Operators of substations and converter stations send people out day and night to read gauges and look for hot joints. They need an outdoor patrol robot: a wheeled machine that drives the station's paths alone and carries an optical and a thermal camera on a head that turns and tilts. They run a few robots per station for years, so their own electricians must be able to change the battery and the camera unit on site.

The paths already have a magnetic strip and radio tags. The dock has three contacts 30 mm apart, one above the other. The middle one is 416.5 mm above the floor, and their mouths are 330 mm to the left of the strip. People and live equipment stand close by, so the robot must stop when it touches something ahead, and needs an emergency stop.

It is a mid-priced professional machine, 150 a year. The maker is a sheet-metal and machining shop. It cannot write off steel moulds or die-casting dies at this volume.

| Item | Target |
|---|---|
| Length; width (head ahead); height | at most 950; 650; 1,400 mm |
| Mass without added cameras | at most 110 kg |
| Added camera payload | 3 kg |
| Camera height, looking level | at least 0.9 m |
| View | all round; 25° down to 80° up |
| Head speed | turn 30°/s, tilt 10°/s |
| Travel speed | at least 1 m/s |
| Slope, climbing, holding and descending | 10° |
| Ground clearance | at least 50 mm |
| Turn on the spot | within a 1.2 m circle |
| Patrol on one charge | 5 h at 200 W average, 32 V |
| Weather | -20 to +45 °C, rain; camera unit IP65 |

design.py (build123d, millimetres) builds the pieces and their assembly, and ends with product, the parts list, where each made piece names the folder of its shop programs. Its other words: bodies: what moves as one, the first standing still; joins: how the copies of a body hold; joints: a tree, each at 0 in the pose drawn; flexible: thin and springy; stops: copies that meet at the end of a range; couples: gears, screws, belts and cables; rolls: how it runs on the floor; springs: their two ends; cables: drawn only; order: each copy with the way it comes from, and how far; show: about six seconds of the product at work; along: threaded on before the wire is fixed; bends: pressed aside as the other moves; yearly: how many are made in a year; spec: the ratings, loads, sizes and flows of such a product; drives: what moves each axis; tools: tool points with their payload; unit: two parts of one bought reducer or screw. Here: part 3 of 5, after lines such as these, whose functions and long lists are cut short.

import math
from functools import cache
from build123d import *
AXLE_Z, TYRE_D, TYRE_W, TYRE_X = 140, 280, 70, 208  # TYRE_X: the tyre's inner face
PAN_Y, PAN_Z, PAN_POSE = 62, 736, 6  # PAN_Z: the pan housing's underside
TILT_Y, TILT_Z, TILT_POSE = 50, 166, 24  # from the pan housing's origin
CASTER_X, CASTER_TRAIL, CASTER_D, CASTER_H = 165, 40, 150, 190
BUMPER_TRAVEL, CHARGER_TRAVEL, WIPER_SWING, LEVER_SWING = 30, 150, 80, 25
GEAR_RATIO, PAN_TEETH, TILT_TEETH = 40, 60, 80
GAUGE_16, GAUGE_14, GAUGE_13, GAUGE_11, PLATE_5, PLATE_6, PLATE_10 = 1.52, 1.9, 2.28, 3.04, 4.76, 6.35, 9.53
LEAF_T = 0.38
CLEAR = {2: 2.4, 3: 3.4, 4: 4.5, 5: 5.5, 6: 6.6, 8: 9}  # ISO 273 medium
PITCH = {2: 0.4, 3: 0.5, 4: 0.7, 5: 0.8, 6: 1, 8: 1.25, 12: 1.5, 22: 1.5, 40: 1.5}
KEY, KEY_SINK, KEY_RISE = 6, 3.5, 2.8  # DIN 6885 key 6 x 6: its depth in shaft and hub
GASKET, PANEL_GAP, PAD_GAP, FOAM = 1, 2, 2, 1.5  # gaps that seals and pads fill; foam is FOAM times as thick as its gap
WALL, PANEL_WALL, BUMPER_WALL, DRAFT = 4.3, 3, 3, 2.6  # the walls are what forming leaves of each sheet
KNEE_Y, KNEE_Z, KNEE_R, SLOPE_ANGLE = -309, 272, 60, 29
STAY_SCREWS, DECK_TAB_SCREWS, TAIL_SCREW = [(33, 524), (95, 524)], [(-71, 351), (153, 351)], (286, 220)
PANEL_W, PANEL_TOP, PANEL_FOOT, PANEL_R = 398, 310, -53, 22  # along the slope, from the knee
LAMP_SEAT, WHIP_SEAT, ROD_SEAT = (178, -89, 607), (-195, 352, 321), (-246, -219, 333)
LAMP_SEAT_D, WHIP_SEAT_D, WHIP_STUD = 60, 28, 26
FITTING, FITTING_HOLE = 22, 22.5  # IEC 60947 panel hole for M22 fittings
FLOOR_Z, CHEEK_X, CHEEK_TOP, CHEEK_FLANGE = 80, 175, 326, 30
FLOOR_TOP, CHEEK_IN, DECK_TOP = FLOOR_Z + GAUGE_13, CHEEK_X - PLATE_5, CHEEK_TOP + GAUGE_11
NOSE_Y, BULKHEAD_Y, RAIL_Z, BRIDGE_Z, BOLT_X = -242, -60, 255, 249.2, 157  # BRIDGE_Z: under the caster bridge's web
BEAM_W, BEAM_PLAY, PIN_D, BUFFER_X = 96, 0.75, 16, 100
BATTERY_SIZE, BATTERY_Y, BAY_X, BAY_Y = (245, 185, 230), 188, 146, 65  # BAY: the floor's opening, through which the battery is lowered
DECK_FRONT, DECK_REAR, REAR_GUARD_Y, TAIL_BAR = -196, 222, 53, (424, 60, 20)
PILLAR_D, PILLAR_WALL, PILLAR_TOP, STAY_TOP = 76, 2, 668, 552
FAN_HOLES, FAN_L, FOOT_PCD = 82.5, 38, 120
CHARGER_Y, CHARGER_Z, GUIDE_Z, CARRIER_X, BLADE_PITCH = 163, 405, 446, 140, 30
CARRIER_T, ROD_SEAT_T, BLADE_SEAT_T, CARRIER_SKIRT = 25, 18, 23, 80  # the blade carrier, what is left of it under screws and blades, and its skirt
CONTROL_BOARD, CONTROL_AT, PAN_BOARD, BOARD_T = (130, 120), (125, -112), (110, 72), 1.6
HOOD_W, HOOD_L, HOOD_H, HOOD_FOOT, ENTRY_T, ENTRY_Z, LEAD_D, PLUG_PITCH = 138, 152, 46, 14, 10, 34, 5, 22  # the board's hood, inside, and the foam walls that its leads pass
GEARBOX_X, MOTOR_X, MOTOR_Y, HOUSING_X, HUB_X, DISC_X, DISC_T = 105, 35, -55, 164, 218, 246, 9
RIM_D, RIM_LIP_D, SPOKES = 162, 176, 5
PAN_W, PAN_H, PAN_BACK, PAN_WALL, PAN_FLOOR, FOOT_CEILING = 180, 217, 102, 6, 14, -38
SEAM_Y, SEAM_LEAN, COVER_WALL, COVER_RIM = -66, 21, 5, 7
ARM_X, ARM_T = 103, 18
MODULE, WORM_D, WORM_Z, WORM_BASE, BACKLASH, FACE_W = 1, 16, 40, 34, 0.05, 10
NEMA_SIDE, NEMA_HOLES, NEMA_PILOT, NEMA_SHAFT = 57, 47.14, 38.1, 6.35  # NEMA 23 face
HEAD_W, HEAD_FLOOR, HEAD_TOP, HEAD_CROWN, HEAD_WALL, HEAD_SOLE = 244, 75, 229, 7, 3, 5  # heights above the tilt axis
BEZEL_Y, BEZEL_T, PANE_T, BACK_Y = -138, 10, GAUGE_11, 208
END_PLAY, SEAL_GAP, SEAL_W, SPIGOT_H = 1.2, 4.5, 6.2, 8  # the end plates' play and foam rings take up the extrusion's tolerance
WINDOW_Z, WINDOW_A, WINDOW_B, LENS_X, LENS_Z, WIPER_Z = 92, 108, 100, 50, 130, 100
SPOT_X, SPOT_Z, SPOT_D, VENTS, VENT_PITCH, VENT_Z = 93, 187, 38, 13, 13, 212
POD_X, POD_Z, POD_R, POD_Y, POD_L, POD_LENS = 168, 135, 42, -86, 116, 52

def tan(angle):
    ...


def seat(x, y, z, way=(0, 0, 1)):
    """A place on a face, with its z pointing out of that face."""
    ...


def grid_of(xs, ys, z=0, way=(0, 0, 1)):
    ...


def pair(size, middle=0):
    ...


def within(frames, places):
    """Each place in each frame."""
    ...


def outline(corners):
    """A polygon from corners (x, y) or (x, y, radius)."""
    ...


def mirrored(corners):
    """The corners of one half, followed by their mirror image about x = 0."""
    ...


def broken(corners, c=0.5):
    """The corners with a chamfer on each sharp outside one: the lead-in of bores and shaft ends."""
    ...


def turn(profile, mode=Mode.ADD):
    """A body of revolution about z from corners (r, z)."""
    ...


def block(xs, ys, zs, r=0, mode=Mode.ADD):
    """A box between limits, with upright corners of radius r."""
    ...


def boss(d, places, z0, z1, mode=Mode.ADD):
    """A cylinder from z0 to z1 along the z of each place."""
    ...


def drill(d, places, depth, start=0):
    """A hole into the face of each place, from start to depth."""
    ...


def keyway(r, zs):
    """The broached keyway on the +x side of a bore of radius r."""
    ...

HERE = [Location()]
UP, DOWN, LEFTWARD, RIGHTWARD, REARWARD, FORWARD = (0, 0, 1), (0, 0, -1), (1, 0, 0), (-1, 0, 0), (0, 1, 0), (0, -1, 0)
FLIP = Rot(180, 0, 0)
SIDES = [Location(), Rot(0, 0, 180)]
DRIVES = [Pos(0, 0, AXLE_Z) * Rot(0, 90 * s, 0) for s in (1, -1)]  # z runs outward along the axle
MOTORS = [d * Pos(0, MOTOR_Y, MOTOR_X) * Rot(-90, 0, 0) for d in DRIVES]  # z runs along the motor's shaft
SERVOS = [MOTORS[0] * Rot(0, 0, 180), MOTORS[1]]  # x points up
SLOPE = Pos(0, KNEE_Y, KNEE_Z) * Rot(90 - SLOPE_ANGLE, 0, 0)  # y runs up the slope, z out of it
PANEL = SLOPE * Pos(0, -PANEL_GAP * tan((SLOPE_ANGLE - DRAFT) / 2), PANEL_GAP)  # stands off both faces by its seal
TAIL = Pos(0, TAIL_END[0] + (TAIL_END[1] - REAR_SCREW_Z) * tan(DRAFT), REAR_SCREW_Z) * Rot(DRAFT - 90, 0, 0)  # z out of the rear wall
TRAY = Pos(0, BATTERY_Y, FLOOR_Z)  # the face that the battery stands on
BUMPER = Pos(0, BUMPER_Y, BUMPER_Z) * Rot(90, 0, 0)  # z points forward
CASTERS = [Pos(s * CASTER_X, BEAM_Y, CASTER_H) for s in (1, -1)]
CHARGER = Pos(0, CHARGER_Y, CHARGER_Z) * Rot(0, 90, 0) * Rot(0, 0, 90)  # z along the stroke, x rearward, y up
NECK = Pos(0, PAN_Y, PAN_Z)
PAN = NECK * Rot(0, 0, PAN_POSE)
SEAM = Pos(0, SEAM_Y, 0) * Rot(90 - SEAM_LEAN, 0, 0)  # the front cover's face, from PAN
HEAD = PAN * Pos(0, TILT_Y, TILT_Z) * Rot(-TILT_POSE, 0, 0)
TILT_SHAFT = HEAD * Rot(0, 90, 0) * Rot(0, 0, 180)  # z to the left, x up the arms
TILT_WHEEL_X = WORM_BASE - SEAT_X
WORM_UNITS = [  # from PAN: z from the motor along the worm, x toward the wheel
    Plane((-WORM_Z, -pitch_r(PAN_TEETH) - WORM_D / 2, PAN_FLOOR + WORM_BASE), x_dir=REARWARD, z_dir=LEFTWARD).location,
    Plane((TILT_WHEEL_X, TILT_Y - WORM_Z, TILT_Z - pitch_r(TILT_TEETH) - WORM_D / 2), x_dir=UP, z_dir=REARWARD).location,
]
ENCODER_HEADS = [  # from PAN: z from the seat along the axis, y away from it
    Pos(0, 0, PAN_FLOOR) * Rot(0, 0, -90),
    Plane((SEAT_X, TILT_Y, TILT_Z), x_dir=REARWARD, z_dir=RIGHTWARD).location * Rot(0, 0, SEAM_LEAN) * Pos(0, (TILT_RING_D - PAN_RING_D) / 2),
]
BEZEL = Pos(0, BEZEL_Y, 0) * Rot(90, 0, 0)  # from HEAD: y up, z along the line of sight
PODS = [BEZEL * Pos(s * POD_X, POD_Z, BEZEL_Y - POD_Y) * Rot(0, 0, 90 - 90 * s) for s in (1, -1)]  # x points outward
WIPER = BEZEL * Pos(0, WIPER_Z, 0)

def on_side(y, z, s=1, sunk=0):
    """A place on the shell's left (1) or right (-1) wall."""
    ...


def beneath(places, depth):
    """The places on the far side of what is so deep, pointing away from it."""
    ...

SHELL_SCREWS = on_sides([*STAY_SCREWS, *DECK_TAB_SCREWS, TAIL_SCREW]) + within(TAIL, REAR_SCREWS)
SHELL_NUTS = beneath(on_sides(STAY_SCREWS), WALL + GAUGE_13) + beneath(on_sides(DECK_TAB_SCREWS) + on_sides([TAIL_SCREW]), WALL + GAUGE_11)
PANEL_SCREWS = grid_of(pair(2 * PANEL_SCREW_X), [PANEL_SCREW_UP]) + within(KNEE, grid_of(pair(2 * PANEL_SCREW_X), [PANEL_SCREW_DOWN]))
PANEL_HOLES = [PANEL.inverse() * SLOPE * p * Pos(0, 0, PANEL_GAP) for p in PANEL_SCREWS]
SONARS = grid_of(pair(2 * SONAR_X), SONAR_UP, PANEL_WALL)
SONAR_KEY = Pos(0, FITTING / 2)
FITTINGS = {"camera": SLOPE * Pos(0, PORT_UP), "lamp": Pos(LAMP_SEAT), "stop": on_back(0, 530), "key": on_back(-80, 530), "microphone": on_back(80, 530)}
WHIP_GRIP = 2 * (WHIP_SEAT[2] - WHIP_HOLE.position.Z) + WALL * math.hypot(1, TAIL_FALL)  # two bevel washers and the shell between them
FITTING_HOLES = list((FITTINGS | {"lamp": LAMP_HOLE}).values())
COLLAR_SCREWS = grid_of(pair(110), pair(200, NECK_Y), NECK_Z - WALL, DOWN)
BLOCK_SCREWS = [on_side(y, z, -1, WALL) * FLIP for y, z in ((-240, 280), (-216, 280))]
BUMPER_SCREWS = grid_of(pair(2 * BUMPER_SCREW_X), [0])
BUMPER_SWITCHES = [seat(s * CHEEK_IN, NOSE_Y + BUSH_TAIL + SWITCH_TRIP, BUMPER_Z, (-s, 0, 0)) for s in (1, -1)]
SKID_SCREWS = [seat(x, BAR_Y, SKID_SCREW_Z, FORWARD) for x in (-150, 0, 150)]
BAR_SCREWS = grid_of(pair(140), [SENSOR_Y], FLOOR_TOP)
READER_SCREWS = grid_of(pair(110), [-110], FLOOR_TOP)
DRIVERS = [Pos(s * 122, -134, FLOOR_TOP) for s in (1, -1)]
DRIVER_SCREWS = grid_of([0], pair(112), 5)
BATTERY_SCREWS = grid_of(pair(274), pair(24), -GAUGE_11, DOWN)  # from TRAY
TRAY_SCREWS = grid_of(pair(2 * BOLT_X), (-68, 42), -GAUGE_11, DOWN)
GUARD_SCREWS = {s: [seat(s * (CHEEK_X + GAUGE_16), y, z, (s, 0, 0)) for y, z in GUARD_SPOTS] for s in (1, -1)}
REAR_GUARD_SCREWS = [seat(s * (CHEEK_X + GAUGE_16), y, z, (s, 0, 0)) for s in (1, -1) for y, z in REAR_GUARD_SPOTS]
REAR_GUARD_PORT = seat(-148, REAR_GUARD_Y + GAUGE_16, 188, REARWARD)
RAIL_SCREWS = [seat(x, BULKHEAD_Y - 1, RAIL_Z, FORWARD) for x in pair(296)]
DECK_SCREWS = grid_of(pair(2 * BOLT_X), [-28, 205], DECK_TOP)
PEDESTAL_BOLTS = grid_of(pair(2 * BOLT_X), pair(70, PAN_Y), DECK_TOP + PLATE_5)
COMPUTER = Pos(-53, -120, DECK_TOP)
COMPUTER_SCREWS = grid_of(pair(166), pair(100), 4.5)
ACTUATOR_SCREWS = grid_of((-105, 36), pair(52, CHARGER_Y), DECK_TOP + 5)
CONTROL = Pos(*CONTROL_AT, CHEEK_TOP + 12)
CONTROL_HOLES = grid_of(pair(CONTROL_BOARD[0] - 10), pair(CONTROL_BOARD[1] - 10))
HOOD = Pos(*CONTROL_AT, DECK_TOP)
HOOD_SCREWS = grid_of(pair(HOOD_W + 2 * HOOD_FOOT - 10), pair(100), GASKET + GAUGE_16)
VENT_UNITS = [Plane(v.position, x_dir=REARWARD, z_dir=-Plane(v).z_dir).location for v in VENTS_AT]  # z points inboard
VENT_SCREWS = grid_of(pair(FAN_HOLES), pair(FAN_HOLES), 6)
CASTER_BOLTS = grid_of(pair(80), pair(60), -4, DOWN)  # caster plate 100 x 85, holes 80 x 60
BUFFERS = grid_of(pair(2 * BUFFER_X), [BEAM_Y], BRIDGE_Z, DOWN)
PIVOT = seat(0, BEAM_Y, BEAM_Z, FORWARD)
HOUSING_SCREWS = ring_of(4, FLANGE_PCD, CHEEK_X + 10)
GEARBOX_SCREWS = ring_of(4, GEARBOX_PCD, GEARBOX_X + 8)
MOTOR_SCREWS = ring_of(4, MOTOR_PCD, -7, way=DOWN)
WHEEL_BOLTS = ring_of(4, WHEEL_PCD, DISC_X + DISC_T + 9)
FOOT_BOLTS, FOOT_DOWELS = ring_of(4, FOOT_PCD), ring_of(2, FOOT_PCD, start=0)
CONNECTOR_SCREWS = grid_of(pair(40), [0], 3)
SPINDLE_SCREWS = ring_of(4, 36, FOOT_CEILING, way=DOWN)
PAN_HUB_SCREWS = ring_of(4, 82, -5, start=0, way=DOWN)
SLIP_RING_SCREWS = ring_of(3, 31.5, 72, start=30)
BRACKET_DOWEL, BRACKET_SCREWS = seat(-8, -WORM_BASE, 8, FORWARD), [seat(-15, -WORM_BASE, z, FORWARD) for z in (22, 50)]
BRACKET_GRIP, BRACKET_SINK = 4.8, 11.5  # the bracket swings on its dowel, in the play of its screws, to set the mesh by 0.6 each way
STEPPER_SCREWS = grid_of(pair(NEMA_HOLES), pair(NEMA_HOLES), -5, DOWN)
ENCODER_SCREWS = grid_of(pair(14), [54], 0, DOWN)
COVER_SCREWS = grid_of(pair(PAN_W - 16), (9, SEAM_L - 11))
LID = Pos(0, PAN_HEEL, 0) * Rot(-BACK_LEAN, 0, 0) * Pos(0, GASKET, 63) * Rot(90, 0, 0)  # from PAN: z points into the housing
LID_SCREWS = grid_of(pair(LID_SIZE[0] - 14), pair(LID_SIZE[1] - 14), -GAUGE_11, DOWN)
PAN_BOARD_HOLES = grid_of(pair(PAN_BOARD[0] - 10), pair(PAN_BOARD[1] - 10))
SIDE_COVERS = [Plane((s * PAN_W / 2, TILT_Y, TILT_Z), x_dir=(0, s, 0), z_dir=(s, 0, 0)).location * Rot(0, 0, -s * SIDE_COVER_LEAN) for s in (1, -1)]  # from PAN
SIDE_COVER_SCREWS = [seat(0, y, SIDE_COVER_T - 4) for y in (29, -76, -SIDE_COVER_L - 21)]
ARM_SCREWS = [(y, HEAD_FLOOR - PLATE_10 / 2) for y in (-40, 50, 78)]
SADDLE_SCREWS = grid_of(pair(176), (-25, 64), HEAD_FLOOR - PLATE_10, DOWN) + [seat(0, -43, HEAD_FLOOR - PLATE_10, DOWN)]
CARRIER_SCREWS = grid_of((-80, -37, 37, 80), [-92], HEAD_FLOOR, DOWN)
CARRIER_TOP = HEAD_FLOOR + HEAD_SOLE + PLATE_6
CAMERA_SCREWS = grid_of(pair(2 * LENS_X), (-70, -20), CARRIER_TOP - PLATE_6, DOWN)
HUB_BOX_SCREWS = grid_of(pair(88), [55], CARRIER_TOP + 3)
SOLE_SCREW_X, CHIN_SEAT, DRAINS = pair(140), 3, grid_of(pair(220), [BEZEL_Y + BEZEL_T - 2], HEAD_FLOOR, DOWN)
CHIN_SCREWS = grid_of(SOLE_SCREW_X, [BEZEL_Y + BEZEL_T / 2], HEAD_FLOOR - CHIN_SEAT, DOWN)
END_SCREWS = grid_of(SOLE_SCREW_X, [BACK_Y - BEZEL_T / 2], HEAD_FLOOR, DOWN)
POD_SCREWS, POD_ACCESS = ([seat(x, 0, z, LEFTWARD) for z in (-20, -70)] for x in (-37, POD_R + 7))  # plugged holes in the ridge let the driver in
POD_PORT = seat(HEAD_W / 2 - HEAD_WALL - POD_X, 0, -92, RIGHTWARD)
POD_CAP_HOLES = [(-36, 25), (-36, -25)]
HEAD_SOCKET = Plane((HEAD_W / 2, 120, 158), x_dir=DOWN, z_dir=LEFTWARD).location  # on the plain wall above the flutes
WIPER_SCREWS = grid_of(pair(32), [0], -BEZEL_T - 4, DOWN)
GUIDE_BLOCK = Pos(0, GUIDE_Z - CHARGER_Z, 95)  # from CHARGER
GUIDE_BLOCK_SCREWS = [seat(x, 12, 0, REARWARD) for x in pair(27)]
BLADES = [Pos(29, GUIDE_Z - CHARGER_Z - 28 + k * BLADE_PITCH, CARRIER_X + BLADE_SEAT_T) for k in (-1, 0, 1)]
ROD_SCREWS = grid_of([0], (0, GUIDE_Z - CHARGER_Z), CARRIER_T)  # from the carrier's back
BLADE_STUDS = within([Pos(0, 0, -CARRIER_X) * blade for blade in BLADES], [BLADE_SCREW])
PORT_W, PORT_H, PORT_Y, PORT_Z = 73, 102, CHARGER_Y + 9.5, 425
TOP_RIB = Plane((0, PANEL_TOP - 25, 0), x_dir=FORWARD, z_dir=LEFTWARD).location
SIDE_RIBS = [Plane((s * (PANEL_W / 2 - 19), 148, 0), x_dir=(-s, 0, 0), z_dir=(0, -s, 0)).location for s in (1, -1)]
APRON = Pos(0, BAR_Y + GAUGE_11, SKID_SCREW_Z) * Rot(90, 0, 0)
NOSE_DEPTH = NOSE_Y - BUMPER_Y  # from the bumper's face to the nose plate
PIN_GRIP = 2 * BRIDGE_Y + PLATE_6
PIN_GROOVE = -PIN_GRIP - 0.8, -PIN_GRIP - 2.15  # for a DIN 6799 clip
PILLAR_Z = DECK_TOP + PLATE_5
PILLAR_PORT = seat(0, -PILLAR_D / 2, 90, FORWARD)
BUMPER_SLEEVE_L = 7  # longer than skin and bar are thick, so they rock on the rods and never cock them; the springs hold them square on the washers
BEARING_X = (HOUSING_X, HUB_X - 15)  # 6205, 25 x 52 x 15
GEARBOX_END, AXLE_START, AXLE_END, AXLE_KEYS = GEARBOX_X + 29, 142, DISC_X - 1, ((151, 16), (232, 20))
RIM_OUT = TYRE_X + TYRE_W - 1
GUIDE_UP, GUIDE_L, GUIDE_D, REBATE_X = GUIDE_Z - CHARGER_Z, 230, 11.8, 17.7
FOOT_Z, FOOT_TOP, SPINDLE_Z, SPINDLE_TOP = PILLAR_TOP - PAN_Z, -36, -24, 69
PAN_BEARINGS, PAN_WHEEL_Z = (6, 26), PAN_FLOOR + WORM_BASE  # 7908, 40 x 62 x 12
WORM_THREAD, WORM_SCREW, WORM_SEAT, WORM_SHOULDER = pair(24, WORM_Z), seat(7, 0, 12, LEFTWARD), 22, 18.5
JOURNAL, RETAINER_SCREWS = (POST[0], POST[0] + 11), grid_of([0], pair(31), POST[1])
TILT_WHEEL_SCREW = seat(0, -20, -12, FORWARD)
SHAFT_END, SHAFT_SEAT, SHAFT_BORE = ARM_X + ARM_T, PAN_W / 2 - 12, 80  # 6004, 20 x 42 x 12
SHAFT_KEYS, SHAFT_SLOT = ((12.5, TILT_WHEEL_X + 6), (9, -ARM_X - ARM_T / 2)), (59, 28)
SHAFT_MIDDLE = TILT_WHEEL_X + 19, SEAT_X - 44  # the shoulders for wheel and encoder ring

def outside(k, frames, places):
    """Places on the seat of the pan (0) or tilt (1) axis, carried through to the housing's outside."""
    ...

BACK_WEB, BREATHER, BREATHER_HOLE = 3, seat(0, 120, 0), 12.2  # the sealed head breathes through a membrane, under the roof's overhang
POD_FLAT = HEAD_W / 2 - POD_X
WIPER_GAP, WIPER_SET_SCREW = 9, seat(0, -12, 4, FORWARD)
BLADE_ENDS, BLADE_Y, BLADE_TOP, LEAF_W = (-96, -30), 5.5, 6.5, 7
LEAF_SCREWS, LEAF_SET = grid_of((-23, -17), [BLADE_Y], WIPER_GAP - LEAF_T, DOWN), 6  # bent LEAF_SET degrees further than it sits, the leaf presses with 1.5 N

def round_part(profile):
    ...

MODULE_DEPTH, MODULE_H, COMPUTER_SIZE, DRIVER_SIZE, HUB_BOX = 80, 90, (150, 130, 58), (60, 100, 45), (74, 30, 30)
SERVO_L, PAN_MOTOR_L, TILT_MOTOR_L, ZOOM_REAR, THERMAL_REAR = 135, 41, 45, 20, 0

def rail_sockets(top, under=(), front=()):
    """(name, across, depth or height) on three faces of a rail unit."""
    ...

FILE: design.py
SOCKETS = {  # in each unit's own frame
    "Breaker": rail_sockets([("plus", 0, 56), ("minus", 0, 68), ("converter", -8, 25)], [("battery plus", -8, 55), ("battery minus", 8, 55)], [("key", 0, 30)]),
    "Contactor": rail_sockets([("plus", -2, 56), ("minus", -2, 68), ("coil", 12, 68)], [("left", 12, 57), ("right", 12, 70)]),
    "Safety relay": rail_sockets([("coil", 0, 68), ("supply", 0, 40)], [("quick stop", 0, 45)], [("board", 0, 20), ("stop", 0, 0)]),
    "Converter": rail_sockets([("supply", -5, 25), ("relay", -5, 40), ("next", 15, 40)], front=[("computer", -12, 30)]),
    "Network switch": rail_sockets([("supply", -6, 40), ("next", 6, 55)], [("server", 6, 25), ("bridge", -6, 40)], [("computer", -7, 30), ("cameras", 7, 10)]),
    "Video server": rail_sockets([("supply", -6, 55), ("next", 6, 40)], [("network", 0, 25)], [("speaker", -12, 30), ("microphone", 0, 20), ("camera", 12, 30)]),
    "Wireless bridge": rail_sockets([("supply", 0, 40)], [("network", 0, 40)], [("rod", -7, 30), ("whip", 7, 30)]),
    "Computer": {**{name: seat(x, -COMPUTER_SIZE[1] / 2, 30, FORWARD) for name, x in (("battery", -27), ("supply", 38), ("network", 62))}, "board": seat(53, COMPUTER_SIZE[1] / 2, ENTRY_Z, REARWARD)},
    "Servo driver": {**{name: seat(x, y, DRIVER_SIZE[2]) for name, x, y in (("supply", 0, 4), ("encoder", 0, -16), ("bus", -16, -38), ("inhibit", 16, -38), ("quick stop", 16, 28), ("link", 16, 40))},
                     "motor": seat(-14, -DRIVER_SIZE[1] / 2, 28, FORWARD)},
    "Servo stator": {"motor": seat(-12, 0, -SERVO_L, DOWN), "encoder": seat(30, 0, -95, LEFTWARD)},
    "Actuator case": {"board": seat(-19, -7, 48, RIGHTWARD)},
    "Zoom camera": {"module": seat(21, ZOOM_REAR, 15, REARWARD)}, "Thermal camera": {"module": seat(-21, THERMAL_REAR, 15, REARWARD)},
    "Head module": {"trunk": seat(20, 15, 15, REARWARD), "Zoom camera": seat(-29, -15, 15, FORWARD), "Thermal camera": seat(29, -15, 15, FORWARD), "wiper": seat(0, -15, WIPER_Z - CARRIER_TOP, FORWARD),
                    **{f"spot {s}": seat(10 * s, 0, HUB_BOX[2]) for s in (1, -1)}, **{f"pod {s}": seat(s * HUB_BOX[0] / 2, 0, 22, (s, 0, 0)) for s in (1, -1)}},
}


def sockets(name):
    """The shrouds of a unit's sockets; one cut corner keys the plug."""
    with BuildSketch(mode=Mode.PRIVATE) as shroud:
        Rectangle(9.6, 9.6)
        add(outline([(-4, -4), (4, -4), (4, 2), (2, 4), (-4, 4)]), mode=Mode.SUBTRACT)
    for place in SOCKETS[name].values():
        extrude(Plane(place) * shroud.sketch, 3)


def make_tyre():
    """Its bore stretches by a twentieth onto the rim, and so holds three times what the tread can pull."""
    r, bead, (z0, z1), middle = TYRE_D / 2, 0.95 * RIM_D / 2, (TYRE_X, TYRE_X + TYRE_W), TYRE_X + TYRE_W / 2
    grooves = [corner for z in pair(22, middle) for corner in ((r, z - 2), (r - 4, z - 1.5), (r - 4, z + 1.5), (r, z + 2))]
    with BuildPart() as tyre:
        turn([(bead, z0 + 4), (r - 36, z0, 60), (r, z0 + 2, 15), *grooves, (r, z1 - 2, 15), (r - 36, z1, 60), (RIM_LIP_D / 2 + 0.2, z1 - 3), (RIM_LIP_D / 2 + 0.2, RIM_OUT - 5), (bead, RIM_OUT - 5)])
        for s, start in ((-1, 0), (1, 5.6)):  # staggered shoulder blocks
            with Locations((0, 0, middle + s * 27)), PolarLocations(r, 32, start):
                Box(10, 6, 31, mode=Mode.SUBTRACT)
    return tyre.part


def make_gearbox_case():
    with BuildPart() as case:
        block(pair(60), (MOTOR_Y, 30), pair(60, MOTOR_X), r=3)
        boss(60, HERE, MOTOR_X, GEARBOX_X)
        boss(40, HERE, GEARBOX_X, GEARBOX_X + 3)
        boss(14.2, HERE, MOTOR_X, GEARBOX_X + 3, Mode.SUBTRACT)
        boss(44.4, HERE, 75.8, 96.2, Mode.SUBTRACT)
        face = [seat(0, MOTOR_Y, MOTOR_X, FORWARD)]
        drill(50, face, 4)
        drill(22.4, face, 33)
        drill(12.4, face, 62)
        drill(5, GEARBOX_SCREWS, 18)
        drill(4, GEARBOX_INPUT_HOLES, 19)
    return case.part


GEARBOX_INPUT_HOLES = within(DRIVES[0].inverse() * MOTORS[0], MOTOR_SCREWS)


def make_gearbox_output():
    with BuildPart() as shaft:
        turn([(0, MOTOR_X + 7), (7, MOTOR_X + 7), (7, 76), (22, 76), (22, 96), (7, 96), (7, GEARBOX_END), (0, GEARBOX_END)])
        block((0, 9), pair(5), (GEARBOX_END - 17, GEARBOX_END - 1))
    return shaft.part


def make_gearbox_input():
    return round_part([(7, 6), (11, 6), (11, 32.8), (6, 32.8), (6, 61), (0, 61), (0, 29), (7, 29)])


def motor_case(side, length, flange, holes, pilot, shaft):
    """A square motor with a flange, notched corners and the room for its rotor."""
    with BuildPart() as case:
        block(pair(side), pair(side), (-length, 0), r=3)
        for place in holes:
            x, y = place.position.X, place.position.Y
            block(sorted((x - math.copysign(5, x), 2 * x)), sorted((y - math.copysign(5, y), 2 * y)), (-length, -flange), mode=Mode.SUBTRACT)
        boss(pilot[0], HERE, 0, pilot[1])
        drill(CLEAR[4], holes, flange)
        boss(30.6, HERE, 5.8 - length * 0.8, -7.8, Mode.SUBTRACT)
        boss(shaft + 0.1, HERE, 1 - length * 0.8, pilot[1], Mode.SUBTRACT)
    return case.part


def motor_rotor(length, shaft, out):
    with BuildPart() as rotor:
        boss(shaft, HERE, 2 - length * 0.8, out)
        boss(30, HERE, 6 - length * 0.8, -8)
    return rotor.part


LEVER = seat(36, 0, 14 - SERVO_L, REARWARD)


def make_servo_stator():
    with BuildPart() as stator:
        add(motor_case(60, SERVO_L, 7, MOTOR_SCREWS, (50, 3), 14))
        for y in pair(10):  # the fork of the brake's hand release
            block((30, 41), pair(3.6, y), pair(10, LEVER.position.Z))
        boss(4, [LEVER], -5, 5)
        sockets("Servo stator")
    return stator.part


def make_brake_lever():
    """Pulled toward the hatch it latches, with the brake lifted and the driver disabled."""
    with BuildPart() as lever:
        boss(10, [LEVER], -3, 3)
        boss(5, [seat(*LEVER.position, LEFTWARD)], 3, 15)
        boss(12, [seat(*LEVER.position, LEFTWARD)], 15, 29)
        boss(4.1, [LEVER], -3, 3, Mode.SUBTRACT)
    return lever.part


def stepper_stator(length):
    return motor_case(NEMA_SIDE, length, 5, STEPPER_SCREWS, (NEMA_PILOT - 0.05, 1.6), NEMA_SHAFT)


def stepper_rotor(length):
    with BuildPart() as rotor:
        add(motor_rotor(length, NEMA_SHAFT - 0.01, 21))
        block((2.7, 4), pair(8), (6, 21), mode=Mode.SUBTRACT)
    return rotor.part


def make_coupling():
    first, middle, last = GEARBOX_END - 18, (GEARBOX_END + AXLE_START) / 2, AXLE_START + 18
    with BuildPart() as coupling:  # two clamp hubs and the slider between them as one solid
        turn(broken([(7, first), (19, first), (19, GEARBOX_END), (18, GEARBOX_END), (18, AXLE_START), (19, AXLE_START), (19, last), (10, last), (10, middle), (7, middle)], 0.3))
        keyway(10, (middle, last))
        block((0, 9.3), pair(5), (first, middle), mode=Mode.SUBTRACT)
    return coupling.part


def make_caster_plate():
    with BuildPart() as plate:
        block(pair(100), pair(85), (-4, 0), r=8)
        turn([(0, -4), (35, -4), (35, -12), (6, -12), (6, -20.2), (12, -20.2), (12, -24), (0, -24)])
        drill(CLEAR[8], CASTER_BOLTS, 4)
    return plate.part


CASTER_AXLE = seat(0, CASTER_TRAIL, CASTER_D / 2 - CASTER_H, LEFTWARD)


def make_caster_fork():
    y, z = CASTER_TRAIL, CASTER_D / 2 - CASTER_H
    with BuildPart() as fork:
        extrude(Plane.YZ * outline([(-26, -12.1), (42, -12.1, 5), (y + 16, z - 16, 14), (y - 14, z - 16, 12)]), 26, both=True)
        block(pair(44), (-60, 90), (-200, -20), mode=Mode.SUBTRACT)
        boss(72, HERE, -20, -12.1)
        boss(12.2, HERE, -21, -12, Mode.SUBTRACT)
        boss(12, [CASTER_AXLE], -26, 26)
        boss(18, [CASTER_AXLE, CASTER_AXLE * FLIP], 26, 32)
    return fork.part


def make_caster_wheel():
    r = CASTER_D / 2
    half = [(6.05, 21.8), (16, 21.8), (20, 8), (r - 24, 8), (r - 20, 20), (r, 20, 10)]
    return round_part(half + [(c[0], -c[1], *c[2:]) for c in half[::-1]])


def box_unit(name, size, flange=None, screws=(), fins=0, d=4):
    """An electronic unit standing on z = 0, with sockets, a screw flange and cooling fins."""
    with BuildPart() as unit:
        block(pair(size[0]), pair(size[1]), (0, size[2]), r=3)
        for k in range(fins):
            block(pair(5, (k - (fins - 1) / 2) * 10), pair(size[1]), (size[2] - 8, size[2]), mode=Mode.SUBTRACT)
        if flange:
            block(pair(flange[0]), pair(flange[1]), (0, screws[0].position.Z), r=3)
            drill(CLEAR[d], screws, 6)
        sockets(name)
    return unit.part


def under_floor_unit(size, screws):
    """A potted sensor under the floor, with two tapped holes and a plug that stands through it."""
    with BuildPart() as unit:
        block(pair(size[0]), pair(size[1]), (-size[2], 0), r=3)
        boss(16, HERE, 0, 12)
        drill(5, screws, 11)
    return unit.part


BAR_HOLES, READER_HOLES = (grid_of([p.position.X for p in screws], [0]) for screws in (BAR_SCREWS, READER_SCREWS))
BATTERY_SOCKETS = [Plane((s * 104, BATTERY_SIZE[1] / 2 + 12, 108), x_dir=(s, 0, 0), z_dir=REARWARD).location for s in (1, -1)]  # charge and power, reached under the tail
PLUG_OUTLET = seat(20, 0, 11, LEFTWARD)


def make_battery():
    with BuildPart() as battery:
        block(pair(BATTERY_SIZE[0]), pair(BATTERY_SIZE[1]), (0, BATTERY_SIZE[2]), r=5)
        fillet(battery.faces().sort_by(Axis.Z)[0].edges(), 4)
        boss(FITTING, BATTERY_SOCKETS, -14, 0)
    return battery.part


def make_battery_plug():
    with BuildPart() as plug:  # its locking ring is drawn as one with it
        turn([(0, 0), (FITTING / 2, 0), (FITTING / 2, -9), (14, -9), (14, 22, 3), (0, 22)])
        boss(20, [PLUG_OUTLET], -20, 0)
    return plug.part


def neck_connector(shrouded):
    """One half of the connector that mates as the pan foot is set on its dowels."""
    with BuildPart() as half:
        block(pair(48), pair(14), (0, 3), r=3)
        block(pair(30), pair(14), (0, 19 if shrouded else 11), r=2)
        nose = outline(mirrored([(11, -5, 2), (13, 5, 2)]))
        extrude(Plane.XY.offset(11) * nose, 8, mode=Mode.SUBTRACT if shrouded else Mode.ADD)
        drill(CLEAR[3], CONNECTOR_SCREWS, 3)
    return half.part


def make_edge_trim():
    with BuildPart() as edging:
        extrude(Plane.YZ * outline([(8, 0), (8, 1.5), (-2, 1.5, 2), (-2, -GAUGE_11 - 1.5, 2), (8, -GAUGE_11 - 1.5), (8, -GAUGE_11), (0, -GAUGE_11), (0, 0)]), 143, both=True)
    return edging.part


LEAD_CLIP, CLIP_HOLES = Pos(98, 203, DECK_TOP), [seat(8, y, 5, LEFTWARD) for y in (5, 0, -5)]


def make_lead_clip():
    with BuildPart() as holder:
        block(pair(16), pair(20), (0, 9), r=2)
        drill(4, CLIP_HOLES, 16)
    return holder.part


RAIL = Pos(0, BULKHEAD_Y, RAIL_Z) * Rot(90, 0, 0)
RAIL_UNITS = {"Breaker": (-120, 36), "Contactor": (-78, 45), "Safety relay": (-43, 23), "Converter": (-3, 55), "Network switch": (42, 30), "Video server": (78, 35), "Wireless bridge": (116, 35)}


def make_rail():
    """IEC 60715 top hat, 35 x 7.5"""
    with BuildPart() as rail:
        half = [(17.5, 7.5), (12.5, 7.5), (12.5, 1)], [(13.5, 0), (13.5, 6.5), (17.5, 6.5)]
        extrude(Plane.YZ * outline(mirrored(half[0]) + mirrored(half[1][::-1])[::-1]), 156, both=True)
        drill(CLEAR[5], within(RAIL.inverse(), RAIL_SCREWS), 1)
    return rail.part


def rail_unit(name):
    with BuildPart() as unit:
        extrude(Plane.YZ * outline(mirrored([(15, 7.5), (17.5, 7.5), (17.5, 6.5), (15.5, 6.5), (15.5, 3), (MODULE_H / 2, 3), (MODULE_H / 2, MODULE_DEPTH, 3)])), RAIL_UNITS[name][1] / 2, both=True)
        sockets(name)
    return unit.part


def vent_flange():
    block(pair(92), pair(92), (0, 6), r=5)
    drill(CLEAR[4], VENT_SCREWS, 6)


def make_fan():
    with BuildPart() as fan:
        vent_flange()
        boss(92, HERE, 0, FAN_L)
        boss(87, HERE, 0, FAN_L, Mode.SUBTRACT)
        with BuildPart():  # a louvre sheds the rain; the filter mat behind it is left out
            with Locations((0, 0, 4)), GridLocations(0, 9, 1, 9):
                Box(90, 1, 9, rotation=(45, 0, 0))
            boss(89, HERE, 0, 8, Mode.INTERSECT)
        boss(36, HERE, FAN_L - 23, FAN_L)
        with Locations((0, 0, FAN_L - 12)), PolarLocations(30.5, 7):
            Box(28, 22, 1.5, rotation=(35, 0, 0))
        with BuildSketch(Plane.XY.offset(FAN_L - 1.5)):  # finger guard
            for r in (38, 31, 24):
                Circle(r + 0.8)
                Circle(r - 0.8, mode=Mode.SUBTRACT)
            with PolarLocations(0, 2, 0, 180):
                Rectangle(90, 2)
        extrude(amount=1.5)
    return fan.part


def make_speaker():
    with BuildPart() as speaker:
        vent_flange()
        turn([(0, 6), (45, 6), (26, 26), (30, 26), (30, 44), (0, 44)])
        turn([(0, 0), (42, 0), (14, 18), (0, 14)], Mode.SUBTRACT)
    return speaker.part


def fitting(face, length=24):
    """An M22 panel fitting: its face from the rim to the axis, on a threaded barrel."""
    return round_part([(0, -length), (FITTING / 2, -length), (FITTING / 2, 0), *face])


def make_sonar():
    """Flush with the sloping panel; its transducer is slanted to look level, and a lug on the barrel keeps it so."""
    with BuildPart() as sonar:
        add(fitting([(FITTING / 2, GASKET), (16, GASKET), (15, 4.5, 2), (0, 4.5)]))
        boss(14, [Pos(0, 2, 0.8) * Rot(SLOPE_ANGLE, 0, 0)], 0, 12, Mode.SUBTRACT)
        boss(3, [SONAR_KEY], 0.5 - PANEL_WALL, 0)
    return sonar.part


def make_whip_antenna():
    coils = [corner for z in (107, 191) for corner in ((1.2, z), (3.5, z + 3), (3.5, z + 15), (1.2, z + 18))]
    return round_part([(0, -WHIP_STUD), (6, -WHIP_STUD), (6, 0), (11, 0), (11, 29), (9, 31), (9, 39), (11, 41), (11, 77), (3, 93), (1.2, 95), *coils, (1.2, 271), (0, 271)])


ACTUATOR_FOOT = DECK_TOP - CHARGER_Z
ACTUATOR_HOLES = within(CHARGER.inverse(), ACTUATOR_SCREWS)


def make_actuator_case():
    with BuildPart() as case:
        block(pair(38), pair(36), (-120, 118))
        for zs in ((-120, -20), (20, 53)):
            block(pair(38), (ACTUATOR_FOOT, -18), zs)
            block(pair(66), (ACTUATOR_FOOT, ACTUATOR_FOOT + 5), zs)
        boss(24.2, HERE, -70, CHARGER_TRAVEL - 60, Mode.SUBTRACT)
        boss(20.1, HERE, 0, 118, Mode.SUBTRACT)
        drill(CLEAR[4], ACTUATOR_HOLES, 5)
        drill(4, within(GUIDE_BLOCK, GUIDE_BLOCK_SCREWS), 47)
        sockets("Actuator case")
    return case.part


def make_slip_ring():
    with BuildPart() as capsule:
        turn([(0, 33), (11, 33), (11, SPINDLE_TOP), (19, SPINDLE_TOP), (19, SPINDLE_TOP + 3), (4.05, SPINDLE_TOP + 3), (4.05, 60), (6.05, 60), (6.05, 44), (0, 44)])
        drill(CLEAR[3], SLIP_RING_SCREWS, 3)
    return capsule.part


def make_read_head():
    with BuildPart() as head:
        extrude(Plane.YZ * outline([(48, 0), (60, 0), (60, 43.5), (27, 43.5), (27, 40), (48, 40)]), 12, both=True)
        drill(4, ENCODER_SCREWS, 12)
    return head.part


CAMERA_HOLES = grid_of([0], [p.position.Y for p in CAMERA_SCREWS[:2]], 0, DOWN)


def camera(name, rear, lens_d):
    with BuildPart() as body:
        block(pair(58), (-88, rear), (0, 76), r=4)
        lens = [seat(0, BEZEL_Y + BEZEL_T + 2, LENS_Z - CARRIER_TOP, FORWARD)]
        boss(lens_d, lens, -40, 0)
        drill(lens_d - 10, lens, 3)
        drill(4, CAMERA_HOLES, 8)
        sockets(name)
    return body.part

def make_wiper_motor():
    with BuildPart() as case:
        block(pair(39), pair(20), (-BEZEL_T - 4, -BEZEL_T), r=4)
        boss(24, HERE, -BEZEL_T - 46, -BEZEL_T)
        boss(6.1, HERE, -30, 0, Mode.SUBTRACT)
        boss(12.2, HERE, -30, -21.9, Mode.SUBTRACT)
        drill(CLEAR[3], WIPER_SCREWS, 4)
    return case.part


def make_wiper_shaft():
    with BuildPart() as shaft:
        turn([(0, -29.9), (6, -29.9), (6, -22), (2.99, -22), (2.99, WIPER_GAP + 8), (0, WIPER_GAP + 8)])
        block(pair(8), (-4, -2.5), (WIPER_GAP - 2, WIPER_GAP + 8), mode=Mode.SUBTRACT)
    return shaft.part


def make_wiper_blade():
    """A stiff rail, with a clip for the leaf at its middle."""
    with BuildPart() as blade:
        block(BLADE_ENDS, pair(10, BLADE_Y), (3, BLADE_TOP), r=2)
        block((BLADE_ENDS[0], -58), pair(10, BLADE_Y), (BLADE_TOP, BLADE_TOP + 5), r=2)
        block((-72, -50), pair(LEAF_W, BLADE_Y), (BLADE_TOP, BLADE_TOP + LEAF_T), mode=Mode.SUBTRACT)
    return blade.part


def make_wiper_lip():
    """It heels over on its thin neck at each turn."""
    with BuildPart() as lip:
        extrude(Plane.YZ.offset(BLADE_ENDS[0] + 1) * Pos(BLADE_Y, 0) * outline(mirrored([(0.25, 0), (0.3, 1), (1.1, 1.8), (0.2, 1.8), (0.2, 2.5), (2, 2.5), (2, 3)])), BLADE_ENDS[1] - BLADE_ENDS[0] - 2)
    return lip.part


def make_panel_seal():
    """One length of foam tape round the service hatch."""
    x, low, high, wide = PANEL_W / 2 - 2, 16, PANEL_TOP - 2, 12
    with BuildPart() as seal:
        block(pair(2 * x), (low, high), (0, FOAM * PANEL_GAP), r=20)
        block(pair(2 * (x - wide)), (low + wide, high - wide), (0, FOAM * PANEL_GAP), r=20 - wide, mode=Mode.SUBTRACT)
    return seal.part


def make_wiper_seal():
    with BuildPart() as seal:
        Torus(3.75, 0.75)
    return seal.part


# ================================================================ where each copy stands
def along(frames, *zs, flip=False):
    return within(frames, [Pos(0, 0, z) * (FLIP if flip else Location()) for z in zs])


UNITS = within(PAN, WORM_UNITS)
WORMS = [unit * Rot(0, 0, 180 + teeth * pose) for unit, teeth, pose in zip(UNITS, (PAN_TEETH, TILT_TEETH), (PAN_POSE, TILT_POSE))]
TILT_WHEEL_AT = TILT_SHAFT * Pos(0, 0, TILT_WHEEL_X) * FLIP
SIDE_COVERS_AT, PODS_AT = within(PAN, SIDE_COVERS), within(HEAD, PODS)
NOSE = BUMPER * Pos(0, 0, -NOSE_DEPTH)
ARMS = [HEAD * Plane((x, 0, 0), x_dir=REARWARD, z_dir=LEFTWARD).location for x in (ARM_X, -ARM_X - ARM_T)]
PAN_BOARD_AT = PAN * LID * Pos(0, 0, 8 - GAUGE_11)
SONARS_AT = within(PANEL, SONARS)
BACK = HEAD * Pos(0, BACK_Y, 0) * Rot(0, 0, 180) * Rot(90, 0, 0)
CARRIER = CHARGER * Pos(0, 0, CARRIER_X)
NECK_HALVES = [NECK * Pos(0, 0, FOOT_Z), NECK * Pos(0, 0, FOOT_CEILING) * Rot(0, 180, 0)]

AT = {
    # frame
    "Floor": HERE, "Left cheek": HERE, "Right cheek": HERE, "Nose plate": [NOSE], "Bulkhead": [RAIL], "Caster bridge": HERE,
    "Tail stay": within(Pos(0, TAIL_SCREW[0]), SIDES), "Tail plate": [TAIL], "Apron": [APRON],
    "Nose skid": HERE, "Skid screw": SKID_SCREWS, "Skid nut": beneath(SKID_SCREWS, GAUGE_11 + GAUGE_14),
    "Rear guard": HERE, "Rear guard screw": REAR_GUARD_SCREWS, "Rear guard nut": beneath(REAR_GUARD_SCREWS, 2 * GAUGE_16 + PLATE_5),
    "Edge trim": [Pos(0, DECK_FRONT, DECK_TOP), Pos(0, DECK_REAR, DECK_TOP) * SIDES[1]], "Lead clip": [LEAD_CLIP],
    "Splash guard": [Plane.YZ.offset(x).location for x in (CHEEK_X, -CHEEK_X - GAUGE_16)], "Guard screw": GUARD_SCREWS[1] + GUARD_SCREWS[-1],
    "Deck": HERE, "Deck screw": DECK_SCREWS, "Deck nut": beneath(DECK_SCREWS, GAUGE_11 + PLATE_5), "Pedestal nut": beneath(PEDESTAL_BOLTS, GAUGE_11 + 2 * PLATE_5),
    "Pedestal foot": HERE, "Pillar": [Pos(0, PAN_Y, PILLAR_Z)], "Shell stay": HERE, "Pedestal top": [Pos(0, PAN_Y, PILLAR_TOP)], "Pedestal bolt": PEDESTAL_BOLTS, "Grommet": [Pos(0, PAN_Y, PILLAR_Z) * PILLAR_PORT, REAR_GUARD_PORT],
    # wheel drives
    "Gearbox case": DRIVES, "Gearbox output": DRIVES, "Gearbox input": MOTORS, "Servo stator": SERVOS, "Brake lever": SERVOS, "Servo rotor": MOTORS, "Servo screw": within(MOTORS, MOTOR_SCREWS),
    "Lantern": DRIVES, "Gearbox screw": within(DRIVES, GEARBOX_SCREWS), "Coupling": DRIVES,
    "Axle housing": DRIVES, "Housing screw": within(DRIVES, HOUSING_SCREWS), "Axle": DRIVES,
    "Axle bearing outer ring": along(DRIVES, *BEARING_X), "Axle bearing inner ring": along(DRIVES, *BEARING_X),
    "Circlip": along(DRIVES, HOUSING_X - 1.25), "Axle seal": along(DRIVES, HUB_X + 2),
    "Coupling key": within(DRIVES, [Pos(10 - KEY_SINK, 0, AXLE_KEYS[0][0])]), "Hub key": within(DRIVES, [Pos(10 - KEY_SINK, 0, AXLE_KEYS[1][0])]),
    "Wheel hub": DRIVES, "Seal track": along(DRIVES, HUB_X + 1), "Axle washer": along(DRIVES, DISC_X), "Axle screw": along(DRIVES, DISC_X + 2),
    "Rim": DRIVES, "Tyre": DRIVES, "Hub cap": along(DRIVES, DISC_X + DISC_T), "Wheel bolt": within(DRIVES, WHEEL_BOLTS),
    # casters
    "Caster beam": HERE, "Pivot bush": [PIVOT * f * Pos(0, 0, BEAM_W / 2) for f in (Location(), FLIP)], "Pivot pin": along(PIVOT, PIN_GRIP / 2), "Pivot clip": along(PIVOT, PIN_GRIP / 2 + PIN_GROOVE[1] + 0.02),
    "Buffer": BUFFERS, "Buffer nut": beneath(BUFFERS, PLATE_6), "Caster plate": CASTERS, "Caster fork": CASTERS, "Caster wheel": within(CASTERS, [CASTER_AXLE]),
    "Caster bolt": within(CASTERS, CASTER_BOLTS), "Caster nut": beneath(within(CASTERS, CASTER_BOLTS), 4 + PLATE_5),
    # bumper
    "Bumper": [BUMPER], "Bumper bar": along(BUMPER, -BUMPER_WALL), "Bumper rod": within(BUMPER * Pos(0, 0, -BUMPER_SLEEVE_L), BUMPER_SCREWS),
    "Bumper sleeve": along(within(BUMPER, BUMPER_SCREWS), -BUMPER_SLEEVE_L), "Bumper washer": within(BUMPER, BUMPER_SCREWS), "Bumper screw": along(within(BUMPER, BUMPER_SCREWS), 1.6),
    "Bumper bush": within(NOSE, BUMPER_SCREWS), "Bumper spring": within(NOSE * Pos(0, 0, 4), BUMPER_SCREWS),
    "Bumper switch": BUMPER_SWITCHES, "Switch nut": BUMPER_SWITCHES,
    # supply and electronics
    "Guide sensor": [Pos(0, BAR_SCREWS[0].position.Y, FLOOR_Z)], "Tag reader": [Pos(0, READER_SCREWS[0].position.Y, FLOOR_Z)], "Sensor screw": BAR_SCREWS + READER_SCREWS,
    "Servo driver": DRIVERS, "Driver screw": within(DRIVERS, DRIVER_SCREWS),
    "Battery tray": [TRAY], "Tray screw": within(TRAY, TRAY_SCREWS), "Tray nut": beneath(within(TRAY, TRAY_SCREWS), GAUGE_11 + GAUGE_13),
    "Battery": [TRAY], "Battery plug": within(TRAY, BATTERY_SOCKETS), "Battery pad": along(within(TRAY, SIDES), BATTERY_SIZE[2] + PAD_GAP - FOAM * PAD_GAP), "Battery clamp": within(TRAY, SIDES),
    "Battery screw": within(TRAY, BATTERY_SCREWS), "Battery nut": beneath(within(TRAY, BATTERY_SCREWS), GAUGE_11 + GAUGE_14),
    "Rail": [RAIL], "Rail screw": RAIL_SCREWS, "Rail nut": beneath(RAIL_SCREWS, 1 + GAUGE_14), **{name: [RAIL * Pos(x, 0)] for name, (x, _) in RAIL_UNITS.items()},
    "Computer": [COMPUTER], "Computer screw": within(COMPUTER, COMPUTER_SCREWS), "Computer nut": beneath(within(COMPUTER, COMPUTER_SCREWS), 4.5 + GAUGE_11),
    "Control board": [CONTROL], "Control standoff": within(CONTROL * Pos(0, 0, -12), CONTROL_HOLES), "Control screw": within(CONTROL * Pos(0, 0, BOARD_T), CONTROL_HOLES),
    "Board hood": [HOOD], "Hood gasket": within(HOOD, SIDES), "Entry wall": within(within(HOOD, SIDES), [Pos(0, -HOOD_L / 2) * Rot(90, 0, 0)]),
    "Hood screw": within(HOOD, HOOD_SCREWS), "Hood nut": beneath(within(HOOD, HOOD_SCREWS), GASKET + GAUGE_16 + GAUGE_11),
    "Fan": VENT_UNITS[:1], "Speaker": VENT_UNITS[1:], "Vent stud": along(within(VENT_UNITS, VENT_SCREWS), -6 - GAUGE_13), "Vent nut": within(VENT_UNITS, VENT_SCREWS),
    # charging arm
    "Actuator case": [CHARGER], "Actuator rod": [CHARGER], "Actuator screw": ACTUATOR_SCREWS, "Actuator nut": beneath(ACTUATOR_SCREWS, 5 + GAUGE_11),
    "Guide block": [CHARGER * GUIDE_BLOCK], "Guide screw": within(CHARGER * GUIDE_BLOCK, GUIDE_BLOCK_SCREWS), "Guide rod": [CHARGER * Pos(0, GUIDE_UP, CARRIER_X)],
    "Blade carrier": [CARRIER], "Rod sleeve": along(within(CARRIER, ROD_SCREWS), -CARRIER_T),
    "Rod washer": along(within(CARRIER, ROD_SCREWS), ROD_SEAT_T - CARRIER_T), "Rod screw": along(within(CARRIER, ROD_SCREWS), ROD_SEAT_T - CARRIER_T + 1.6),
    "Blade": within(CHARGER, BLADES), "Blade screw": within(CARRIER, BLADE_STUDS), "Blade post": beneath(within(CARRIER, BLADE_STUDS), GAUGE_11),
    "Blade washer": beneath(within(CARRIER, BLADE_STUDS), GAUGE_11 + BLADE_SEAT_T), "Lug screw": beneath(within(CARRIER, BLADE_STUDS), GAUGE_11 + BLADE_SEAT_T + 1),
    # shell
    "Shell": HERE, "Shell sleeve": SHELL_SCREWS, "Shell screw": along(SHELL_SCREWS, 1), "Shell nut": SHELL_NUTS, "Neck ring": HERE, "Collar": HERE, "Collar screw": COLLAR_SCREWS,
    "Antenna block": HERE, "Block screw": BLOCK_SCREWS, "Rod antenna": [Pos(ROD_SEAT)], "Rod nut": along(Pos(ROD_SEAT) * Rot(0, 0, 30), -3, flip=True), "Whip antenna": [Pos(WHIP_SEAT)], "Whip nut": along(Pos(WHIP_SEAT), -WHIP_GRIP, flip=True),
    "Bevel washer": [Pos(WHIP_SEAT), *along(Pos(WHIP_SEAT), -WHIP_GRIP, flip=True)], "Lamp seat": HERE,
    "Driving camera": [FITTINGS["camera"]], "Lamp base": [FITTINGS["lamp"]], "Lamp dome": [FITTINGS["lamp"]], "Stop button": [FITTINGS["stop"]], "Key switch": [FITTINGS["key"]], "Microphone": [FITTINGS["microphone"]],
    "Fitting nut": along(FITTING_HOLES, -WALL, flip=True), "Panel insert": along(within(SLOPE, PANEL_SCREWS), -WALL, flip=True),
    "Front panel": [PANEL], "Panel seal": [SLOPE], "Panel washer": along(within(PANEL, PANEL_HOLES), PANEL_WALL), "Panel screw": along(within(PANEL, PANEL_HOLES), PANEL_WALL + GASKET),
    "Top rib": [PANEL * TOP_RIB], "Side rib": within(PANEL, SIDE_RIBS),
    "Side blank": [Plane(on_side(ROD_SEAT[1], 280).position, x_dir=REARWARD, z_dir=(1, 0, tan(DRAFT))).location],
    "Port curtain": [Plane(on_side(PORT_Y, PORT_Z, 1, WALL).position, x_dir=REARWARD, z_dir=(-1, 0, -tan(DRAFT))).location],
    "Sonar seal": SONARS_AT, "Sonar": SONARS_AT, "Sonar nut": along(SONARS_AT, -PANEL_WALL, flip=True),
    # pan axis
    "Foot stud": along(within(NECK, FOOT_BOLTS), FOOT_TOP + 8), "Dome nut": along(within(NECK, FOOT_BOLTS), FOOT_TOP),
    "Foot dowel": along(within(NECK, FOOT_DOWELS), FOOT_Z - 9), "Neck seal": along(NECK, FOOT_Z + 1),
    "Neck socket": NECK_HALVES[:1], "Neck plug": NECK_HALVES[1:], "Connector screw": within(NECK_HALVES, CONNECTOR_SCREWS),
    "Pan foot": [NECK], "Spindle": [NECK], "Spindle screw": within(NECK, SPINDLE_SCREWS),
    "Pan bearing inner ring": along(NECK, *PAN_BEARINGS), "Pan bearing outer ring": along(NECK, *PAN_BEARINGS), "Pan seal": along(PAN, -4),
    "Pan hub": [PAN], "Pan hub screw": within(PAN, PAN_HUB_SCREWS),
    "Pan key": [NECK * Pos(20 - KEY_SINK, 0, PAN_WHEEL_Z - 2.5)], "Pan wheel": along(NECK, PAN_WHEEL_Z), "Pan encoder ring": along(NECK, PAN_WHEEL_Z + FACE_W / 2), "Lock nut": along(NECK, PAN_WHEEL_Z + FACE_W / 2 + 5),
    "Slip ring": [NECK], "Slip ring rotor": [PAN], "Slip ring screw": within(NECK, SLIP_RING_SCREWS),
    "Pan housing": [PAN], "Pan cover": along(PAN * SEAM, GASKET), "Cover gasket": [PAN * SEAM], "Cover shim": within(PAN * SEAM, COVER_SCREWS), "Cover screw": within(PAN * SEAM * Pos(0, 0, GASKET + COVER_RIM), COVER_SCREWS),
    "Pan lid": [PAN * LID], "Lid gasket": [PAN * LID], "Lid shim": beneath(within(PAN * LID, LID_SCREWS), GAUGE_11), "Lid screw": within(PAN * LID, LID_SCREWS),
    "Pan board": [PAN_BOARD_AT], "Pan standoff": within(PAN_BOARD_AT * Pos(0, 0, -8), PAN_BOARD_HOLES), "Pan board screw": within(PAN_BOARD_AT * Pos(0, 0, BOARD_T), PAN_BOARD_HOLES),
    "Read head": within(PAN, ENCODER_HEADS), **{name: within(PAN, outside(k, ENCODER_HEADS, ENCODER_SCREWS)) for k, name in enumerate(("Floor screw", "Wall screw"))},
    # worm units
    "Worm bracket": UNITS, "Pan stator": UNITS[:1], "Pan rotor": WORMS[:1], "Tilt stator": UNITS[1:], "Tilt rotor": WORMS[1:], "Stepper screw": within(UNITS, STEPPER_SCREWS),
    "Worm": WORMS, "Worm screw": within(WORMS, [WORM_SCREW * Pos(0, 0, -0.3)]), "Worm washer": along(WORMS, JOURNAL[1]), "Worm end screw": along(WORMS, JOURNAL[1] + 1),
    "Worm bearing outer ring": along(UNITS, JOURNAL[0]), "Worm bearing inner ring": along(UNITS, JOURNAL[0]), "Bearing retainer": UNITS, "Retainer screw": within(UNITS, RETAINER_SCREWS),
    "Bracket dowel": along(within(UNITS, [BRACKET_DOWEL]), -8), "Bracket screw": along(within(UNITS, BRACKET_SCREWS), BRACKET_GRIP),
    # tilt axis
    "Tilt shaft": [TILT_SHAFT], "Tilt wheel": [TILT_WHEEL_AT], "Tilt wheel screw": [TILT_WHEEL_AT * TILT_WHEEL_SCREW * Pos(0, 0, 0.5)],
    "Tilt key": [TILT_SHAFT * Pos(r - KEY_SINK, 0, z) for r, z in SHAFT_KEYS], "Tilt encoder ring": along(TILT_SHAFT, SHAFT_MIDDLE[1]),
    "Tilt bearing outer ring": along(SIDE_COVERS_AT, -12), "Tilt bearing inner ring": along(SIDE_COVERS_AT, -12), "Tilt seal": along(SIDE_COVERS_AT, 1),
    "Side cover": SIDE_COVERS_AT, "Side cover screw": within(SIDE_COVERS_AT, SIDE_COVER_SCREWS),
    "Yoke arm": ARMS, "Shaft washer": along(TILT_SHAFT, -SHAFT_END, flip=True), "Shaft screw": along(TILT_SHAFT, -SHAFT_END - 2, flip=True),
    "Arm screw": [HEAD * seat(s * SHAFT_END, y, z, (s, 0, 0)) for s in (1, -1) for y, z in ARM_SCREWS],
    "Gland": [TILT_SHAFT * Pos(0, 0, SHAFT_END)], "Head socket": [HEAD * HEAD_SOCKET], "Head plug": [HEAD * HEAD_SOCKET], "Socket nut": along(HEAD * HEAD_SOCKET, -HEAD_WALL, flip=True),
    # head
    "Head body": [HEAD], "Saddle": [HEAD], "Saddle screw": within(HEAD, SADDLE_SCREWS), "Camera carrier": [HEAD], "Carrier screw": within(HEAD, CARRIER_SCREWS),
    "Zoom camera": [HEAD * Pos(-LENS_X, 0, CARRIER_TOP)], "Thermal camera": [HEAD * Pos(LENS_X, 0, CARRIER_TOP)], "Camera screw": within(HEAD, CAMERA_SCREWS),
    "Head module": [HEAD * Pos(0, HUB_BOX_SCREWS[0].position.Y, CARRIER_TOP)], "Module screw": within(HEAD, HUB_BOX_SCREWS),
    "Bezel": [HEAD * BEZEL], "Back plate": [BACK], "End gasket": along([HEAD * BEZEL, BACK], -BEZEL_T - SPIGOT_H), "End screw": within(HEAD, END_SCREWS),
    "Breather": [BACK * BREATHER], "Breather nut": beneath([BACK * BREATHER], BACK_WEB),
    "Chin": [HEAD], "Chin sleeve": along(within(HEAD, CHIN_SCREWS), -CHIN_SEAT), "Chin screw": within(HEAD, CHIN_SCREWS),
    "Camera pane": [HEAD * BEZEL], "Thermal mask": [HEAD * BEZEL], "Germanium pane": [HEAD * BEZEL * Pos(LENS_X, LENS_Z)], "Illuminator": within(HEAD * BEZEL, grid_of(pair(2 * SPOT_X), [SPOT_Z])),
    "Pod body": PODS_AT, "Pod front": PODS_AT, "Pod back": along(PODS_AT, -POD_L - GAUGE_11), "Pod screw": within(PODS_AT, POD_SCREWS), "Pod grommet": within(PODS_AT, [POD_PORT]),
    "Pod nut": beneath(within(PODS_AT, POD_SCREWS), POD_SCREWS[0].position.X - POD_FLAT + HEAD_WALL), "Pod plug": within(PODS_AT, POD_ACCESS),
    "Infrared lamp": PODS_AT[:1], "White lamp": PODS_AT[1:],
    "Pod front screw": within(PODS_AT, [seat(x, y, PLATE_6) for x, y in POD_CAP_HOLES]), "Pod back screw": within(PODS_AT, [seat(x, y, -POD_L - GAUGE_11, DOWN) for x, y in POD_CAP_HOLES]),
    "Wiper motor": [HEAD * WIPER], "Wiper shaft": [HEAD * WIPER], "Wiper screw": within(HEAD * WIPER, WIPER_SCREWS), "Wiper seal": along(HEAD * WIPER, 1 - BEZEL_T),
    "Wiper leaf": [HEAD * WIPER], "Leaf screw": within(HEAD * WIPER, LEAF_SCREWS), "Wiper lip": [HEAD * WIPER],
    "Wiper arm": along(HEAD * WIPER, WIPER_GAP), "Wiper blade": [HEAD * WIPER], "Wiper set screw": [HEAD * WIPER * Pos(0, 0, WIPER_GAP) * WIPER_SET_SCREW * Pos(0, 0, 0.5)],
}


def placed(name, piece):
    return [place * piece for place in AT[name]]


# ================================================================ helpers for the product's description
STEEL, STAINLESS, ALU, SHEET_ALU = "mild steel S235", "stainless steel 303", "aluminium 6061-T6", "aluminium 5052-H32"
CAST_ALU, EXTRUSION, ACETAL = "aluminium A356", "aluminium 6063-T6", "acetal (POM)"
EPDM_FOAM = "foam"  # closed-cell
WHITE, WHITE_PLASTIC, GREY, BLACK, RUBBER = "#f4f4f2 paint", "#f4f4f2 plastic", "#5c5a54 paint", "black paint", "black rubber"
BRIGHT, DARK = "stainless steel", "blackened steel"
GEARBOX = "right-angle planetary gearbox, 60 frame, 40:1, clamp hub for a 14 mm motor shaft"
SERVO = "brushless servo motor 32 V 200 W, 3000 rpm, 0.64 N m, with 0.4 N m spring brake, latching hand release and 2500-line encoder"
PAN_MOTOR, TILT_MOTOR = "stepper motor NEMA 23 x 41, 0.6 N m, 1.5 A", "stepper motor NEMA 23 x 45, 0.9 N m, 1.5 A"
CASTER = "swivel castor 150 x 40, plate 100 x 85"
ACTUATOR = "electric linear actuator 24 V 20 W, 200 N, 150 mm, with limit switches and a signal contact for each end"
PAN_BEARING, WORM_BEARING = "angular-contact ball bearing 7908, 40 x 62 x 12", "sealed double-row angular-contact ball bearing 30/8, 8 x 22 x 11"
SLIP_RING, LAMP = "capsule slip ring 22 mm, 8 circuits of 2 A and two 100BASE-TX links", "M22 dome status lamp 12 V 2 W"
WIPER_MOTOR, WIPER_BLADE = "gear motor 25 mm, 12 V 3 W, 20 rpm, 0.6 N m, with encoder", "clip-on wiper blade with hinged lip, 66 long"


def made(name, material, finish):
    return {"folder": name.lower().replace(" ", "_"), "material": material, "finish": finish}


def bought(name, **more):
    return {"bought": name, **more}


def unit(name, material, finish, grams, threads=(), **more):
    return bought(name, material=material, finish=finish, grams=grams, **({"threads": threads} if threads else {}), **more)


def spot(place, x=0, y=0, z=0):
    """A point given in a place's frame."""
    return [round(v, 3) for v in (place * Pos(x, y, z)).position]


def heading(place, way=UP):
    """A direction given in a place's frame."""
    return [round(v, 6) + 0 for v in (place * Pos(way)).position - place.position]


def tapped(d, places, start, depth, pitch=None):
    return [{"male": False, "d": d, "pitch": pitch or PITCH[d], "from": spot(p, z=-start), "to": spot(p, z=-depth)} for p in places]


def nipples(d, places, length, pitch=None):
    return [thread | {"male": True} for thread in tapped(d, places, 0, length, pitch)]


def stud(d, length, pitch=None, rise=0):
    return [{"male": True, "d": d, "pitch": pitch or PITCH[d], "from": [0, 0, rise], "to": [0, 0, -length]}]


def copies(*names, side=None):
    """All copies of these pieces, or those of the first (0) or second (1) of two like units."""
    every = [[f"{name}-{k + 1}" for k in range(len(AT[name]))] for name in names]
    return [c for of_one in every for c in (of_one if side is None else of_one[side * len(of_one) // 2:(side + 1) * len(of_one) // 2])]


def place_of(copy):
    name, _, k = copy.rpartition("-")
    return AT[name][int(k) - 1]


def joined(kind, name, *others):
    """Joins the copies of one piece to those of others: in turn, or all to the one."""
    first = copies(name)
    return [[c, rest[k * len(rest) // len(first)], kind] for rest in map(copies, others) for k, c in enumerate(first)]


def put(*names, way=UP, travel=60, side=None, only=None):
    """Steps that bring copies in along a direction of their own frame; pieces named together go in together."""
    steps = {}
    for together in zip(*(copies(name, side=side)[only or slice(None)] for name in names)):
        steps.setdefault(tuple(heading(place_of(together[0]), way)), []).extend(together)
    return [{"put": these, "from": list(direction), "travel": travel} for direction, these in steps.items()]


def screws(*names, side=None):
    return [step for name in names for step in put(name, travel=48 if name == "Guide screw" else 36, side=side)]


def clinch(*names, **which):
    """Self-clinching parts go into the single sheet, before it is welded and coated."""
    return [step for name in names for step in put(name, travel=12, **which)]


def moved(these, frame, *path):
    """A step along several straight moves, given in a frame, from the place outward."""
    return [{"put": these, "path": [heading(frame, move) for move in path]}]


def sideways(name, rise):
    """Brings the fasteners round the neck in from the front or the rear, then along their axes."""
    return [step for copy in copies(name) for step in moved([copy], WORLD, (0, 0, rise), (0, math.copysign(500, place_of(copy).position.Y - PAN_Y), 0))]


def group(name, frame, path, *steps):
    """What is built on the bench, and the way it then goes in."""
    return [{"group": name, "steps": [s for some in steps for s in some]}, *moved(["@" + name], frame, *path)]
